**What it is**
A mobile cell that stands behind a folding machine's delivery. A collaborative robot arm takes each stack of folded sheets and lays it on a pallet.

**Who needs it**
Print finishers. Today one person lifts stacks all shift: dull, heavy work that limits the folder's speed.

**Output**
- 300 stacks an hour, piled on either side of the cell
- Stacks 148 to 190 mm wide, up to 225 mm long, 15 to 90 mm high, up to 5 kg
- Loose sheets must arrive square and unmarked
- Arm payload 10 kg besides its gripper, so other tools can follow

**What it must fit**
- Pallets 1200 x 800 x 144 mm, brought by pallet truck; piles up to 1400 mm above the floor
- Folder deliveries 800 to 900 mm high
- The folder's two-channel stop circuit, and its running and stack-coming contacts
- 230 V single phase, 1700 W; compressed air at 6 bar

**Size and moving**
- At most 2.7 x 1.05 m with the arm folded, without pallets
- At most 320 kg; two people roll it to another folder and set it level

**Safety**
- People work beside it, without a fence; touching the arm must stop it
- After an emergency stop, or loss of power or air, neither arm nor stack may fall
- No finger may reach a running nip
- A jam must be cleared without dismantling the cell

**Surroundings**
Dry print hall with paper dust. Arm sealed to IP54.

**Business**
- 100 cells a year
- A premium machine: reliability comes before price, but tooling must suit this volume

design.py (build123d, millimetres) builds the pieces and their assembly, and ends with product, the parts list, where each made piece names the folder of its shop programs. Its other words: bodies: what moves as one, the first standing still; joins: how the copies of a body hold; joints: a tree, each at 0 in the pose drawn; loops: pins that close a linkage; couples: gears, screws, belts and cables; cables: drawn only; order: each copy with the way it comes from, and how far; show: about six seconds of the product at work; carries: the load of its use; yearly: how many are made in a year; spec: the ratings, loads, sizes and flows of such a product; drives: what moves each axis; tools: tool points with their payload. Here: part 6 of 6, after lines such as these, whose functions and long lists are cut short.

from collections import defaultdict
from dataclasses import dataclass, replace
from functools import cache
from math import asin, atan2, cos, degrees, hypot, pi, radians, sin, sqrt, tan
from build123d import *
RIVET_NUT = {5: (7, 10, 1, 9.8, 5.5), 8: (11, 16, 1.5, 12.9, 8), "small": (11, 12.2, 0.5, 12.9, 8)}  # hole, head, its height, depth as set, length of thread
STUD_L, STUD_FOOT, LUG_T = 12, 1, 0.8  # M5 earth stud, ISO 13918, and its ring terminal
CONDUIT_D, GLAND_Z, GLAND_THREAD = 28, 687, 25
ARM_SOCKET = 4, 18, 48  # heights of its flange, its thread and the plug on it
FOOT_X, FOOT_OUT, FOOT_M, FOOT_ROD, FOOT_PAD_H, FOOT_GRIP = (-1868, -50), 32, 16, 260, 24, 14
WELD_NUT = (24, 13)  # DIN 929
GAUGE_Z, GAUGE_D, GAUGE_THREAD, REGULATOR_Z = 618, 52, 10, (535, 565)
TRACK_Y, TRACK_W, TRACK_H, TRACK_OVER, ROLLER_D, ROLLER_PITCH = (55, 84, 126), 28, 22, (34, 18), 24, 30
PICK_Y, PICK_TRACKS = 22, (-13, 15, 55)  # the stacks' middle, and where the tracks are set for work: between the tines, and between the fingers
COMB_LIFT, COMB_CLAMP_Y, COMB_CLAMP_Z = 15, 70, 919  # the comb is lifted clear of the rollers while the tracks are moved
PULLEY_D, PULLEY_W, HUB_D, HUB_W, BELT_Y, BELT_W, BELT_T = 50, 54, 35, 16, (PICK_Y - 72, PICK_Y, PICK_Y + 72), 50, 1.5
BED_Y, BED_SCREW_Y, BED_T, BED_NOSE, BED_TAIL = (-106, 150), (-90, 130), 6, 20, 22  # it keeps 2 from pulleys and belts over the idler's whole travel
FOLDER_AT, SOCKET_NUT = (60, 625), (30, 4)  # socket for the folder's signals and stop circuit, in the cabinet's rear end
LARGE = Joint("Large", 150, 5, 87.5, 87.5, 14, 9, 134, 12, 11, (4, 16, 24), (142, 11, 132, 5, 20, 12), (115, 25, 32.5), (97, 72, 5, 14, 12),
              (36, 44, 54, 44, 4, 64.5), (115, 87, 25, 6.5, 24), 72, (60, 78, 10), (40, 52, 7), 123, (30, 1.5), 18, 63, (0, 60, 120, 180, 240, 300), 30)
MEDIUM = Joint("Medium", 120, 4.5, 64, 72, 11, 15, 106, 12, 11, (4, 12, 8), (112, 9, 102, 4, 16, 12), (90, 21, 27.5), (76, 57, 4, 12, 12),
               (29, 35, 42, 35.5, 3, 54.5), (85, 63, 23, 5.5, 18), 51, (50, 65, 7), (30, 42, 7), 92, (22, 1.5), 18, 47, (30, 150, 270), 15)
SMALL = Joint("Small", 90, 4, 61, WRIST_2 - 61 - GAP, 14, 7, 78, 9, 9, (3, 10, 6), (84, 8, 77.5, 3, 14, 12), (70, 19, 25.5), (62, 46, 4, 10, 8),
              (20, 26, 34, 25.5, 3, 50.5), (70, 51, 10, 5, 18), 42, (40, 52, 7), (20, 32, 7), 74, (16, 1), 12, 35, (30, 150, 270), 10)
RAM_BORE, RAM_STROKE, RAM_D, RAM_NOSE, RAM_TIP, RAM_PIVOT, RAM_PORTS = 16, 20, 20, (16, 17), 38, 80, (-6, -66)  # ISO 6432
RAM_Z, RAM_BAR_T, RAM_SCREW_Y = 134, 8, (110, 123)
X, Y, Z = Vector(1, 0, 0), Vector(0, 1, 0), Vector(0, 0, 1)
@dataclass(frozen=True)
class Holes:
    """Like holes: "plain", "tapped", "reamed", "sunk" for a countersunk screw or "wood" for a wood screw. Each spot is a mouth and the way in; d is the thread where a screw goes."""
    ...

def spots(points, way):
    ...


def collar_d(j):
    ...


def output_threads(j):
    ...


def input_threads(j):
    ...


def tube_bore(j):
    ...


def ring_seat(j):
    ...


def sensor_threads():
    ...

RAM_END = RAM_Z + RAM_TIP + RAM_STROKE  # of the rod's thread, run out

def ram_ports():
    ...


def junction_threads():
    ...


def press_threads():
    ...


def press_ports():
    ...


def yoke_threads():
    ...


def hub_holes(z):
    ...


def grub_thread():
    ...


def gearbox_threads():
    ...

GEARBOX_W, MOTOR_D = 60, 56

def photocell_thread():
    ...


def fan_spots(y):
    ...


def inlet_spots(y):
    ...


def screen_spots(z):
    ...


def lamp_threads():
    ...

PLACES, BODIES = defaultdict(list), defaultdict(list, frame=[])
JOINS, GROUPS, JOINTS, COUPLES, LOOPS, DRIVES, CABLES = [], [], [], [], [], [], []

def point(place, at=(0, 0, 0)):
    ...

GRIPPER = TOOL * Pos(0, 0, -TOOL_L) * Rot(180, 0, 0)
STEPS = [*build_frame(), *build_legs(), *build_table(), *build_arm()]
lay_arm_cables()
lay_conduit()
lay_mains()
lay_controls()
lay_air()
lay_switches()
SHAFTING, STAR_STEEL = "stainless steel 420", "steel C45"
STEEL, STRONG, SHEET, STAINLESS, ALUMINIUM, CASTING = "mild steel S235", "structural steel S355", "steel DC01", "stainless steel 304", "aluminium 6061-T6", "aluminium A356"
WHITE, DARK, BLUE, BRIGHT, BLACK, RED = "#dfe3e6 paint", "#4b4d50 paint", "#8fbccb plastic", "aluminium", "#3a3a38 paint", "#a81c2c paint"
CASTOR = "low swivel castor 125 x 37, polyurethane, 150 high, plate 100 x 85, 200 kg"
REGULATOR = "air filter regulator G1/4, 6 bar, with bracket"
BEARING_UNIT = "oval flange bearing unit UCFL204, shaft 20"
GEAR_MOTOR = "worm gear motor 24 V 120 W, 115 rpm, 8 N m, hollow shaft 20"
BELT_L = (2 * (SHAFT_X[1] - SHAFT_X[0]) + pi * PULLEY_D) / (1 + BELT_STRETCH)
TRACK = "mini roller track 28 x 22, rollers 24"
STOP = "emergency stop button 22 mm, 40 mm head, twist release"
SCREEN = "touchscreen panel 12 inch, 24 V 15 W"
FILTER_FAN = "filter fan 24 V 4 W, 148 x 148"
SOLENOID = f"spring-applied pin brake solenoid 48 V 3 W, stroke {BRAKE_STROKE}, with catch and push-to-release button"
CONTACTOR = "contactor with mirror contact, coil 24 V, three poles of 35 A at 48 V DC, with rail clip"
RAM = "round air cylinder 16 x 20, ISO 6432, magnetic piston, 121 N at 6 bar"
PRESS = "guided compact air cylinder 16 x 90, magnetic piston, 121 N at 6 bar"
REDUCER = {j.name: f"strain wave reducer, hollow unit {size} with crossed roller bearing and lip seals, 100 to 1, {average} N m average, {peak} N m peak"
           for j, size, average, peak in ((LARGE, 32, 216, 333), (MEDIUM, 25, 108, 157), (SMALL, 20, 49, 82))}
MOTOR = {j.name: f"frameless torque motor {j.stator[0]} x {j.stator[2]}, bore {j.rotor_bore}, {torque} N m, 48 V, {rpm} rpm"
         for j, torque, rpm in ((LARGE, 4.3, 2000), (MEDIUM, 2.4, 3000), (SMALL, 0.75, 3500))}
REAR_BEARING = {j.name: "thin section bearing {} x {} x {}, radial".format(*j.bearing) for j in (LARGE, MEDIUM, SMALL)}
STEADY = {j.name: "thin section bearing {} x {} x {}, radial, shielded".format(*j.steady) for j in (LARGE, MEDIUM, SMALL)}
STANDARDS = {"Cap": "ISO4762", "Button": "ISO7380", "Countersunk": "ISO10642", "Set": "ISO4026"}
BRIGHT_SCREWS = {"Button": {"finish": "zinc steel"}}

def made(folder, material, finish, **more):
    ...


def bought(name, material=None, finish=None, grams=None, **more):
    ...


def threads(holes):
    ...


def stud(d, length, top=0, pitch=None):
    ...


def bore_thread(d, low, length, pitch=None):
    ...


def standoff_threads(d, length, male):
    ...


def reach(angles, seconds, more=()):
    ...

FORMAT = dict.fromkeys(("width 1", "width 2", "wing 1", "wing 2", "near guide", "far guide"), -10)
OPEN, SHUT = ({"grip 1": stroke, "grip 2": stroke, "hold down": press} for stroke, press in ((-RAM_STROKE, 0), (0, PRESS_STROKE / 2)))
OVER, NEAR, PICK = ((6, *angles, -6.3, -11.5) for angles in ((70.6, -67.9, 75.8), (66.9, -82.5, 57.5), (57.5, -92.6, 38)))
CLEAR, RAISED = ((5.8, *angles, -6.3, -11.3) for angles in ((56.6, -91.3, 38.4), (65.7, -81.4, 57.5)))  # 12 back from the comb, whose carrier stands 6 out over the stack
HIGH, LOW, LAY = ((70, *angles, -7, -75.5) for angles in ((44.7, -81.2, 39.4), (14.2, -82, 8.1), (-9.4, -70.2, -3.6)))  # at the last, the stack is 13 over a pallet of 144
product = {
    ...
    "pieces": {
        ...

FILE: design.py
        "Socket cover": bought("blanking grommet 62 x 28 for a wall of 6", "rubber EPDM", "black rubber", 25),
        "Conduit gland": bought("conduit gland M25 for corrugated conduit 28", "PA6", "black plastic", 25, threads=[stud(GLAND_THREAD, 10)]),
        "Castor top": bought(CASTOR, "steel", "zinc steel", 290),
        "Castor fork": bought(CASTOR, "steel", "zinc steel", 400),
        "Castor wheel": bought(CASTOR, "polyurethane", "grey plastic", 350),
        "Foot spindle": bought("threaded spindle M16 x 260, class 8.8", "steel", "zinc steel", 345, threads=[stud(FOOT_M, FOOT_ROD, FOOT_ROD)]),
        "Foot pad": bought("thrust pad 42 with non-slip sole and M16 bush", "PA6-GF30", "black plastic", 40, threads=threads(Holes("tapped", FOOT_M, FOOT_GRIP, spots([Z * FOOT_PAD_H], -Z)))),
        "Foot knob": bought("seven-lobe knob 63 with M16 bush", "PA6-GF30", "black plastic", 70, threads=threads(Holes("tapped", FOOT_M, 1.5 * FOOT_M, spots([(0, 0, 0)], Z)))),
        "Track knob": bought("star knob 28, M6x12 stud", "PA6-GF30", "black plastic", 10, threads=[stud(6, 12)]),
        "Comb knob": bought("wing knob 32, M5x8 stud", "PA6-GF30", "black plastic", 8, threads=[stud(5, 8)]),
        "Ball knob": bought("ball knob 26, M5x6 stud", "bakelite", "black plastic", 14, threads=[stud(5, 6)]),
        "Weld nut": bought("hexagon weld nut DIN 929 M16", "mild steel", "steel", 28, threads=bore_thread(FOOT_M, 0, WELD_NUT[1])),
        "Rivet nut M5": bought("flat head rivet nut M5, grip 3", "steel", "zinc steel", 2, threads=bore_thread(5, -RIVET_NUT[5][3], RIVET_NUT[5][4])),
        "Rivet nut M8": bought("flat head rivet nut M8, grip 3", "steel", "zinc steel", 5, threads=bore_thread(8, -RIVET_NUT[8][3], RIVET_NUT[8][4])),
        "Small head rivet nut": bought("small head rivet nut M8, grip 3", "steel", "zinc steel", 4, threads=bore_thread(8, -RIVET_NUT["small"][3], RIVET_NUT["small"][4])),
        "Clinch nut": bought("CLINCH M4"),
        "Base socket": bought("panel socket M23 with M25 thread, 3 x 30 A and 4 signal pins", "brass", "nickel", 60, threads=[stud(GLAND_THREAD, 12), stud(23, 12, ARM_SOCKET[1], 1)]),
        "Base plug": bought("cable plug M23, 3 x 30 A and 4 signal pins", "brass", "nickel", 80, threads=bore_thread(23, ARM_SOCKET[1] - 12, 12, 1)),
        "Folder socket": bought("panel socket M23 with M25 thread, 16 pins, 24 V 3 A", "brass", "nickel", 60, threads=[stud(GLAND_THREAD, 12), stud(23, 12, ARM_SOCKET[1], 1)]),
        "Socket nut": bought("gland lock nut M25x1.5, 30 across flats", "brass", "nickel", 10, threads=bore_thread(GLAND_THREAD, 0, SOCKET_NUT[1])),
        "Bridging plug": bought("bridging plug M23, 16 pins: closes the stop circuit while no folder's cable is plugged in", "brass", "nickel", 70, threads=bore_thread(23, ARM_SOCKET[1] - 12, 12, 1)),
        "Wide washer": bought("large washer ISO 7093 for M6", "steel", "zinc steel", 3),
        "Earth stud": bought("weld stud M5x12, ISO 13918", "mild steel", "copper", 2, threads=[stud(5, STUD_L - STUD_FOOT, STUD_L)]),
        "Earth lug": bought("ring terminal M5 for an earth wire of 2.5 square mm", "tinned copper", "nickel", 1),
        "Earth nut": bought("serrated flange nut DIN 6923 M5", "steel", "zinc steel", 2, threads=bore_thread(5, 0, 5)),
        "Pressure gauge": bought("back entry pressure gauge 52, 0 to 10 bar, M10x1", "steel", "steel", 70, threads=[stud(GAUGE_THREAD, 13, pitch=1)]),
        "Gauge fitting": bought("push-in gauge adapter M10x1 for tube 4", "brass", "nickel", 30, threads=bore_thread(GAUGE_THREAD, 0, 12, 1)),
        "Filter regulator": bought(REGULATOR, "aluminium", "aluminium", 380),
        "Regulator knob": bought(REGULATOR, "acetal", "black plastic", 30),
        "Belt": bought(f"flat belt 50 x 1.5, {BELT_L:.0f} long before it is tensioned, with a finger splice", "rubber", "dark green rubber", 190),
        "Flange bearing": bought(BEARING_UNIT, "cast iron", "grey paint", 370),
        "Flange bearing ring": bought(BEARING_UNIT, "bearing steel", "steel", 80, threads=threads(grub_thread())),
        "Cabinet low grommet": bought("cable entry grommet 40 with 3 ways, IP54, for a wall of 2", "rubber EPDM", "black rubber", 5),
        "Cabinet front grommet": bought("cable entry grommet 40 with 4 ways, IP54, for a wall of 2", "rubber EPDM", "black rubber", 5),
        "Cabinet rear grommet": bought("cable entry grommet 40 with 5 ways, IP54, for a wall of 2", "rubber EPDM", "black rubber", 5),
        "Leg grommet": bought("open grommet 40 for a wall of 4", "rubber EPDM", "black rubber", 4),
        "Plinth grommet": bought("open grommet 40 for a wall of 6", "rubber EPDM", "black rubber", 4),
        "Panel grommet": bought("open grommet 30 for a wall of 6", "rubber EPDM", "black rubber", 3),
        "Hose grommet": bought("open grommet 20 for a wall of 8", "rubber EPDM", "black rubber", 2),
        "Post bush": bought("rubber cable bush 30 x 30", "rubber EPDM", "black rubber", 4),
        "Cable duct": bought("self-adhesive cable duct 30 x 25, 130 long", "PVC", "grey plastic", 28),
        "Gear motor": bought(GEAR_MOTOR, "aluminium", "aluminium", 2100, threads=threads(gearbox_threads())),
        "Gear motor shaft": bought(GEAR_MOTOR, "steel", "steel", 400, threads=threads(hub_holes(GEARBOX_W + HUB_W / 2))),
        "Track channel": bought(TRACK, "aluminium", "aluminium", 170),
        "Track rollers": bought(TRACK, "acetal", "black plastic", 130),
        "Photocell": bought("diffuse photocell with background suppression 24 V, PNP", "ABS", "black plastic", 35, threads=threads(photocell_thread())),
        "Arm controller": bought("robot control unit 230 V, with two-channel safety monitor and supply 48 V, limited to 20 A", "aluminium", "aluminium", 5300),
        "Valve block": bought("valve terminal 24 V, three bistable 5/2 valves, 6 bar", "aluminium", "aluminium", 650),
        "Dump valve": bought("3/2 exhaust valve 24 V, shut and vented without power, with soft start and pressure switch", "aluminium", "aluminium", 300),
        "DIN rail": bought("top hat rail EN 60715 35 x 7.5", "steel", "zinc steel", 235),
        "Earth terminals": bought("earth terminal block, eight ways, with rail clip", "PC", "#9bb82e plastic", 90),
        "Circuit breaker": bought("two-pole circuit breaker 230 V C10 with 30 mA residual current trip, with rail clip", "PC", "light grey plastic", 220),
        "Logic supply": bought("rail power supply 230 V to 24 V 20 A, short-circuit proof, with rail clip", "aluminium", "aluminium", 950),
        "Machine controller": bought("programmable controller 24 V, with rail clip", "PC", "dark grey plastic", 400),
        "Safety relay": bought("configurable safety relay 24 V with two two-channel stop inputs, and instant, delayed and hand-on contacts, with rail clip", "PC", "yellow plastic", 190),
        "Belt drive": bought("DC motor drive 24 V 15 A with current limit, with rail clip", "PC", "grey plastic", 250),
        "Branch fuses": bought("electronic fuse 24 V, four channels set to 15, 4, 2 and 2 A, with rail clip", "PC", "light grey plastic", 160),
        "First contactor": bought(CONTACTOR, "PC", "dark grey plastic", 580),
        "Second contactor": bought(CONTACTOR, "PC", "dark grey plastic", 580),
        "Brake chopper": bought("brake chopper with resistor, cuts in at 54 V, 1500 W peak, with rail clip", "aluminium", "aluminium", 600),
        "Filter mat": bought(FILTER_FAN, "felt", "light grey felt", 8),
        "Filter fan": bought(FILTER_FAN, "ABS", "grey plastic", 450, threads=threads(Holes("tapped", 4, 9, fan_spots(0)))),
        "Power socket": bought("heavy-duty panel connector 230 V 16 A", "aluminium", "dark grey paint", 220, threads=threads(Holes("tapped", 4, 9, inlet_spots(0)))),
        "Main switch": bought("latching switch head 22 mm", "PA6", "black plastic", 20, threads=[stud(22, 14, pitch=1.5)]),
        "Push button": bought("push button head 22 mm", "PA6", "white plastic", 20, threads=[stud(22, 28, pitch=1.5)]),
        "Stop button": bought(STOP, "PA6", "yellow plastic", 30, threads=[stud(22, 14, pitch=1.5)]),
        "Stop mushroom": bought(STOP, "PA6", "red plastic", 20),
        "Contact block": bought("two-pole contact block with collar nut M22, 230 V 10 A", "PA6", "black plastic", 30, threads=bore_thread(22, -14, 14, 1.5)),
        "Button block": bought("three-way bezel for 22 mm buttons", "PA6", "#8a9bab plastic", 35),
        "Touchscreen": bought(SCREEN, "PC-ABS", "light grey plastic", 1300, threads=threads(Holes("tapped", 3, 5.5, screen_spots(0)))),
        "Touchscreen glass": bought(SCREEN, "glass", "black plastic", 200),
        "Signal lamp": bought("LED signal lamp 24 V 2 W with wall stem", "PC", "#303030 plastic", 180, threads=threads(lamp_threads())),
        "Arm base": made("arm_base", ALUMINIUM, BRIGHT),
        "Large housing": made("large_housing", CASTING, DARK),
        "Medium housing": made("medium_housing", CASTING, DARK),
        "Small housing": made("small_housing", CASTING, DARK),
        "Wrist 2 housing": made("wrist_2_housing", CASTING, DARK),
        "Elbow bend": made("elbow_bend", CASTING, DARK),
        "Shoulder ring": made("shoulder_ring", ALUMINIUM, BRIGHT),
        "Upper elbow ring": made("upper_elbow_ring", ALUMINIUM, BRIGHT),
        "Fore elbow ring": made("fore_elbow_ring", ALUMINIUM, BRIGHT),
        "Wrist ring": made("wrist_ring", ALUMINIUM, BRIGHT),
        "Upper arm tube": made("upper_arm_tube", ALUMINIUM, BRIGHT),
        "Forearm tube": made("forearm_tube", ALUMINIUM, BRIGHT),
        "Tool flange": made("tool_flange", ALUMINIUM, BRIGHT),
        "Tool housing": made("tool_housing", ALUMINIUM, BRIGHT),
        "Tool board": made("tool_board", "FR4", "green"),
        "Large lid": made("large_lid", "PC-ABS", BLUE),
        "Large output flange": made("large_output_flange", ALUMINIUM, "aluminium"),
        "Large motor can": made("large_motor_can", ALUMINIUM, "aluminium"),
        "Large rotor carrier": made("large_rotor_carrier", ALUMINIUM, "aluminium"),
        "Large cable tube": made("large_cable_tube", ALUMINIUM, "aluminium"),
        "Large encoder hub": made("large_encoder_hub", ALUMINIUM, "aluminium"),
        "Large brake star": made("large_brake_star", STAR_STEEL, "blackened steel"),
        "Large slide ring": made("large_slide_ring", "PTFE", "grey plastic"),
        "Large lid gasket": made("large_lid_gasket", "foam", "black rubber"),
        "Large way bush": bought(f"slit rubber cable bush {LARGE.way}", "rubber EPDM", "black rubber", 1),
        "Large tube bush": bought(f"slit rubber cable bush {tube_bore(LARGE):g}", "rubber EPDM", "black rubber", 1),
        "Large drive board": made("large_drive_board", "FR4", "green"),
        "Large reducer case": bought(REDUCER["Large"], "alloy steel", "grey steel", 2150),
        "Large reducer output": bought(REDUCER["Large"], "bearing steel", "bright steel", 640, threads=threads(output_threads(LARGE))),
        "Large wave generator": bought(REDUCER["Large"], "alloy steel", "bright steel", 310, threads=threads(input_threads(LARGE))),
        "Large stator": bought(MOTOR["Large"], "laminated silicon steel", "steel", 470),
        "Large windings": bought(MOTOR["Large"], "copper, potted", "copper", 420),
        "Large rotor": bought(MOTOR["Large"], "steel ring with neodymium magnets", "nickel", 367),
        "Large bearing outer ring": bought(REAR_BEARING["Large"], "bearing steel", "steel", 62),
        "Large bearing inner ring": bought(REAR_BEARING["Large"], "bearing steel", "steel", 40),
        "Large steady outer ring": bought(STEADY["Large"], "bearing steel", "steel", 20),
        "Large steady inner ring": bought(STEADY["Large"], "bearing steel", "steel", 13),
        "Large friction ring": bought(f"tolerance ring {LARGE.tail} x 3, waves outward, slips at 4 N m", "spring steel", "steel", 1),
        "Large code disc": bought(f"optical encoder disc with hub, bore {LARGE.tail}, 4096 lines", "aluminium", "aluminium", 8),
        "Large encoder ring": bought(f"absolute magnetic encoder ring, bore {ring_seat(LARGE):g}, 20 bit", "steel", "blackened steel", 15),
        "Large band": bought(f"flat sealing band {collar_d(LARGE)} x {LARGE.band} x 2", "rubber NBR", "black rubber", 12),
        "Medium lid": made("medium_lid", "PC-ABS", BLUE),
        "Medium output flange": made("medium_output_flange", ALUMINIUM, "aluminium"),
        "Medium motor can": made("medium_motor_can", ALUMINIUM, "aluminium"),
        "Medium rotor carrier": made("medium_rotor_carrier", ALUMINIUM, "aluminium"),
        "Medium cable tube": made("medium_cable_tube", ALUMINIUM, "aluminium"),
        "Medium encoder hub": made("medium_encoder_hub", ALUMINIUM, "aluminium"),
        "Medium brake star": made("medium_brake_star", STAR_STEEL, "blackened steel"),
        "Medium slide ring": made("medium_slide_ring", "PTFE", "grey plastic"),
        "Medium lid gasket": made("medium_lid_gasket", "foam", "black rubber"),
        "Medium way bush": bought(f"slit rubber cable bush {MEDIUM.way}", "rubber EPDM", "black rubber", 1),
        "Medium tube bush": bought(f"slit rubber cable bush {tube_bore(MEDIUM):g}", "rubber EPDM", "black rubber", 1),
        "Medium drive board": made("medium_drive_board", "FR4", "green"),
        "Medium reducer case": bought(REDUCER["Medium"], "alloy steel", "grey steel", 1000),
        "Medium reducer output": bought(REDUCER["Medium"], "bearing steel", "bright steel", 295, threads=threads(output_threads(MEDIUM))),
        "Medium wave generator": bought(REDUCER["Medium"], "alloy steel", "bright steel", 145, threads=threads(input_threads(MEDIUM))),
        "Medium stator": bought(MOTOR["Medium"], "laminated silicon steel", "steel", 255),
        "Medium windings": bought(MOTOR["Medium"], "copper, potted", "copper", 195),
        "Medium rotor": bought(MOTOR["Medium"], "steel ring with neodymium magnets", "nickel", 191),
        "Medium bearing outer ring": bought(REAR_BEARING["Medium"], "bearing steel", "steel", 32),
        "Medium bearing inner ring": bought(REAR_BEARING["Medium"], "bearing steel", "steel", 20),
        "Medium steady outer ring": bought(STEADY["Medium"], "bearing steel", "steel", 16),
        "Medium steady inner ring": bought(STEADY["Medium"], "bearing steel", "steel", 10),
        "Medium friction ring": bought(f"tolerance ring {MEDIUM.tail} x 3, waves outward, slips at 2 N m", "spring steel", "steel", 1),
        "Medium code disc": bought(f"optical encoder disc with hub, bore {MEDIUM.tail}, 4096 lines", "aluminium", "aluminium", 8),
        "Medium encoder ring": bought(f"absolute magnetic encoder ring, bore {ring_seat(MEDIUM):g}, 20 bit", "steel", "blackened steel", 15),
        "Medium band": bought(f"flat sealing band {collar_d(MEDIUM)} x {MEDIUM.band} x 2", "rubber NBR", "black rubber", 10),
        "Small lid": made("small_lid", "PC-ABS", BLUE),
        "Small output flange": made("small_output_flange", ALUMINIUM, "aluminium"),
        "Small motor can": made("small_motor_can", ALUMINIUM, "aluminium"),
        "Small rotor carrier": made("small_rotor_carrier", ALUMINIUM, "aluminium"),
        "Small cable tube": made("small_cable_tube", ALUMINIUM, "aluminium"),
        "Small encoder hub": made("small_encoder_hub", ALUMINIUM, "aluminium"),
        "Small brake star": made("small_brake_star", STAR_STEEL, "blackened steel"),
        "Small slide ring": made("small_slide_ring", "PTFE", "grey plastic"),
        "Small lid gasket": made("small_lid_gasket", "foam", "black rubber"),
        "Small way bush": bought(f"slit rubber cable bush {SMALL.way}", "rubber EPDM", "black rubber", 1),
        "Small tube bush": bought(f"slit rubber cable bush {tube_bore(SMALL):g}", "rubber EPDM", "black rubber", 1),
        "Small drive board": made("small_drive_board", "FR4", "green"),
        "Small reducer case": bought(REDUCER["Small"], "alloy steel", "grey steel", 520),
        "Small reducer output": bought(REDUCER["Small"], "bearing steel", "bright steel", 180, threads=threads(output_threads(SMALL))),
        "Small wave generator": bought(REDUCER["Small"], "alloy steel", "bright steel", 90, threads=threads(input_threads(SMALL))),
        "Small stator": bought(MOTOR["Small"], "laminated silicon steel", "steel", 100),
        "Small windings": bought(MOTOR["Small"], "copper, potted", "copper", 88),
        "Small rotor": bought(MOTOR["Small"], "steel ring with neodymium magnets", "nickel", 72),
        "Small bearing outer ring": bought(REAR_BEARING["Small"], "bearing steel", "steel", 20),
        "Small bearing inner ring": bought(REAR_BEARING["Small"], "bearing steel", "steel", 13),
        "Small steady outer ring": bought(STEADY["Small"], "bearing steel", "steel", 11),
        "Small steady inner ring": bought(STEADY["Small"], "bearing steel", "steel", 7),
        "Small friction ring": bought(f"tolerance ring {SMALL.tail} x 3, waves outward, slips at 0.8 N m", "spring steel", "steel", 1),
        "Small code disc": bought(f"optical encoder disc with hub, bore {SMALL.tail}, 4096 lines", "aluminium", "aluminium", 8),
        "Small encoder ring": bought(f"absolute magnetic encoder ring, bore {ring_seat(SMALL):g}, 20 bit", "steel", "blackened steel", 15),
        "Small band": bought(f"flat sealing band {collar_d(SMALL)} x {SMALL.band} x 2", "rubber NBR", "black rubber", 6),
        "Magnetic reader": bought("magnetic encoder read head 3.3 V", "epoxy", "black plastic", 1),
        "Optical reader": bought("optical encoder read head 3.3 V", "epoxy", "black plastic", 1),
        "Brake solenoid": bought(SOLENOID, "steel", "zinc steel", 14),
        "Brake pin": bought(SOLENOID, "hardened steel", "bright steel", 4),
        "Standoff M3x10": bought("male-female hexagon standoff M3 x 10 + 5", "brass", "brass", 2, threads=standoff_threads(3, 10, 5)),
        "Standoff M3x15": bought("male-female hexagon standoff M3 x 15 + 5", "brass", "brass", 3, threads=standoff_threads(3, 15, 5)),
        "Standoff M3x30": bought("male-female hexagon standoff M3 x 30 + 5", "brass", "brass", 6, threads=standoff_threads(3, 30, 5)),
        "Standoff M6x30": bought("male-female hexagon standoff M6 x 30 + 6", "steel", "zinc steel", 19, threads=standoff_threads(6, 30, BED_T)),
        "Tool socket": bought("panel socket M8, 8 pins, 24 V", "brass", "nickel", 6, threads=[stud(8, 9), stud(8, 7, 10, 1)]),
        "Tool plug": bought("elbow cable plug M8, 8 pins", "PA6", "black plastic", 8, threads=bore_thread(8, 4, 6, 1)),
        "Force sensor": bought("six-axis force and torque sensor 50 x 12 with a dowel hole in each face, 500 N, 40 N m, 3.3 V, serial output", "aluminium", "aluminium", 65, threads=[t for h in sensor_threads() for t in threads(h)]),
        "Board spacer": bought("round spacer 3.2 x 6 x 3", "PA6", "white plastic", 0.1),
        "Rim plug": bought("blanking plug 8", "HDPE", "black plastic", 1),
        "Upper arm holder": bought("conduit clip 28 with clamp band 110", "PA6", "black plastic", 45),
        "Forearm holder": bought("conduit clip 28 with clamp band 85", "PA6", "black plastic", 40),
        "Wrist holder": bought("conduit clip 28 with clamp band 90", "PA6", "black plastic", 55),
        "Cross plate": made("cross_plate", ALUMINIUM, BLACK),
        "Gripper cheek": made("gripper_cheek", ALUMINIUM, BLACK),
        "Finger hanger": made("finger_hanger", ALUMINIUM, BLACK),
        "Left clamp": made("left_clamp", ALUMINIUM, RED),
        "Right clamp": made("right_clamp", ALUMINIUM, RED),
        "Finger": made("finger", ALUMINIUM, BRIGHT),
        "Hold down pad": made("hold_down_pad", ALUMINIUM, BLACK),
        "Pivot rod": made("pivot_rod", SHAFTING, "bright steel"),
        "Crank rod": made("crank_rod", SHAFTING, "bright steel"),
        "Knee rod": made("knee_rod", SHAFTING, "bright steel"),
        "Toggle link": made("toggle_link", STRONG, "zinc steel"),
        "Knee block": made("knee_block", ALUMINIUM, BRIGHT),
        "Ram bar": made("ram_bar", ALUMINIUM, BLACK),
        "Pad wing": made("pad_wing", ALUMINIUM, BLACK),
        "Pad facing": made("pad_facing", "rubber", "black rubber"),
        "Knee bush": bought("flanged sintered bronze bush 6 x 10 x 12, flange 14 x 2", "bronze", "bronze", 5),
        "Ram barrel": bought(RAM, "aluminium", "#55575a paint", 55, threads=[stud(*RAM_NOSE, RAM_NOSE[1], 1.5), *threads(ram_ports())]),
        "Ram rod": bought(RAM, "stainless steel", "bright steel", 22, threads=[stud(6, 16, RAM_END - RAM_Z)]),
        "Ram switch": bought("cylinder switch 24 V with spring clip for bore 16", "PA6", "black plastic", 4),
        "Nose nut": bought("cylinder nose nut M16x1.5, 22 across flats", "steel", "zinc steel", 9, threads=bore_thread(RAM_NOSE[0], 0, 5, 1.5)),
        "Thin nut M6": bought("ISO4035 M6"),
        "Lock nut M10": bought("ISO7040 M10"),
        "Jack screw": bought("ISO4017 M8x50"),
        "Thin nut M8": bought("ISO4035 M8"),
        "Air elbow": bought("push-in swivel elbow M5 for tube 4, with throttle", "PBT", "black plastic", 5, threads=[stud(5, 4)]),
        "Air branch": bought("push-in swivel double elbow M5 for two tubes 4, with throttle", "PBT", "black plastic", 8, threads=[stud(5, 4)]),
        "Check valve": bought("pilot-operated check valve M5 for tube 4, soft seat, 10 bar, with throttle and manual exhaust", "brass", "nickel", 20, threads=[stud(5, 4)]),
        "Washer M6": bought("ISO7089 M6"),
        "Hold down cylinder": bought(PRESS, "aluminium", "aluminium", 215, threads=threads(press_threads()) + threads(press_ports())),
        "Hold down yoke": bought(PRESS, "aluminium", "bright steel", 80, threads=threads(yoke_threads())),
        "Hold down switch": bought("cylinder switch 24 V for a slot of 4, with clamp screw", "PA6", "black plastic", 2),
        "Switch junction": bought("junction box for four sensors, 24 V", "PBT", "black plastic", 15, threads=threads(junction_threads())),
        "Dowel 8x16": bought("ISO2338 8x16"),
        "Dowel 6x12": bought("ISO2338 6x12"),
        "Dowel 5x10": bought("ISO2338 5x10"),
        "Dowel 4x8": bought("ISO2338 4x8"),
        "Wood screw 4x35": bought("WOOD 4x35"),
        **{name: bought(f"{STANDARDS[name.split()[0]]} {name.split()[-1]}", **BRIGHT_SCREWS.get(name.split()[0], {})) for name in PLACES if " screw M" in name},
    },
    "bodies": dict(BODIES),
    "joins": JOINS,
    "joints": JOINTS,
    "loops": LOOPS,
    "couples": COUPLES,
    "drives": DRIVES,
    "tools": [{"on": "Tool flange-1", "at": point(GRIPPER), "payload_kg": 10}],
    "cables": CABLES,
    "carries": [{"on": ["Middle top-1"], "newtons": 300}, {"on": ["Belt bed-1"], "newtons": 300}],
    "order": [*GROUPS, *STEPS],
    "show": [
        reach((0, 35, -20, 10, 0, 0), 0.7, FORMAT | {"comb lift": COMB_LIFT}),  # off the table top; gripper, pad and guides are set to the stack's width by hand
        reach(OVER, 0.8, OPEN | {f"track {k}": to - y for k, (y, to) in enumerate(zip(TRACK_Y, PICK_TRACKS), 1)}), reach(OVER, 0.2, {"comb lift": 0}),  # so are the tracks, under the lifted comb
        reach(NEAR, 0.6, {"belts": 414}), reach(PICK, 0.4), reach(PICK, 0.5, SHUT),  # a stack runs to the stop; down over it; fingers under it, pad on it
        reach(CLEAR, 0.2), reach(RAISED, 0.4),  # back from the stop, then up
        reach(OVER, 0.4), reach((45, 60, -65, 65, 35, -45), 0.7), reach((70, 55, -71, 60, -7, -76), 0.7),  # round to the pallet
        reach(LOW, 0.7), reach(LAY, 0.5), reach(LAY, 0.5, OPEN), reach(LOW, 0.4), reach(HIGH, 0.5),  # lay it down
    ],
    "spec": {"grams": 280000,
             "volts": 230, "watts": 1700},
}
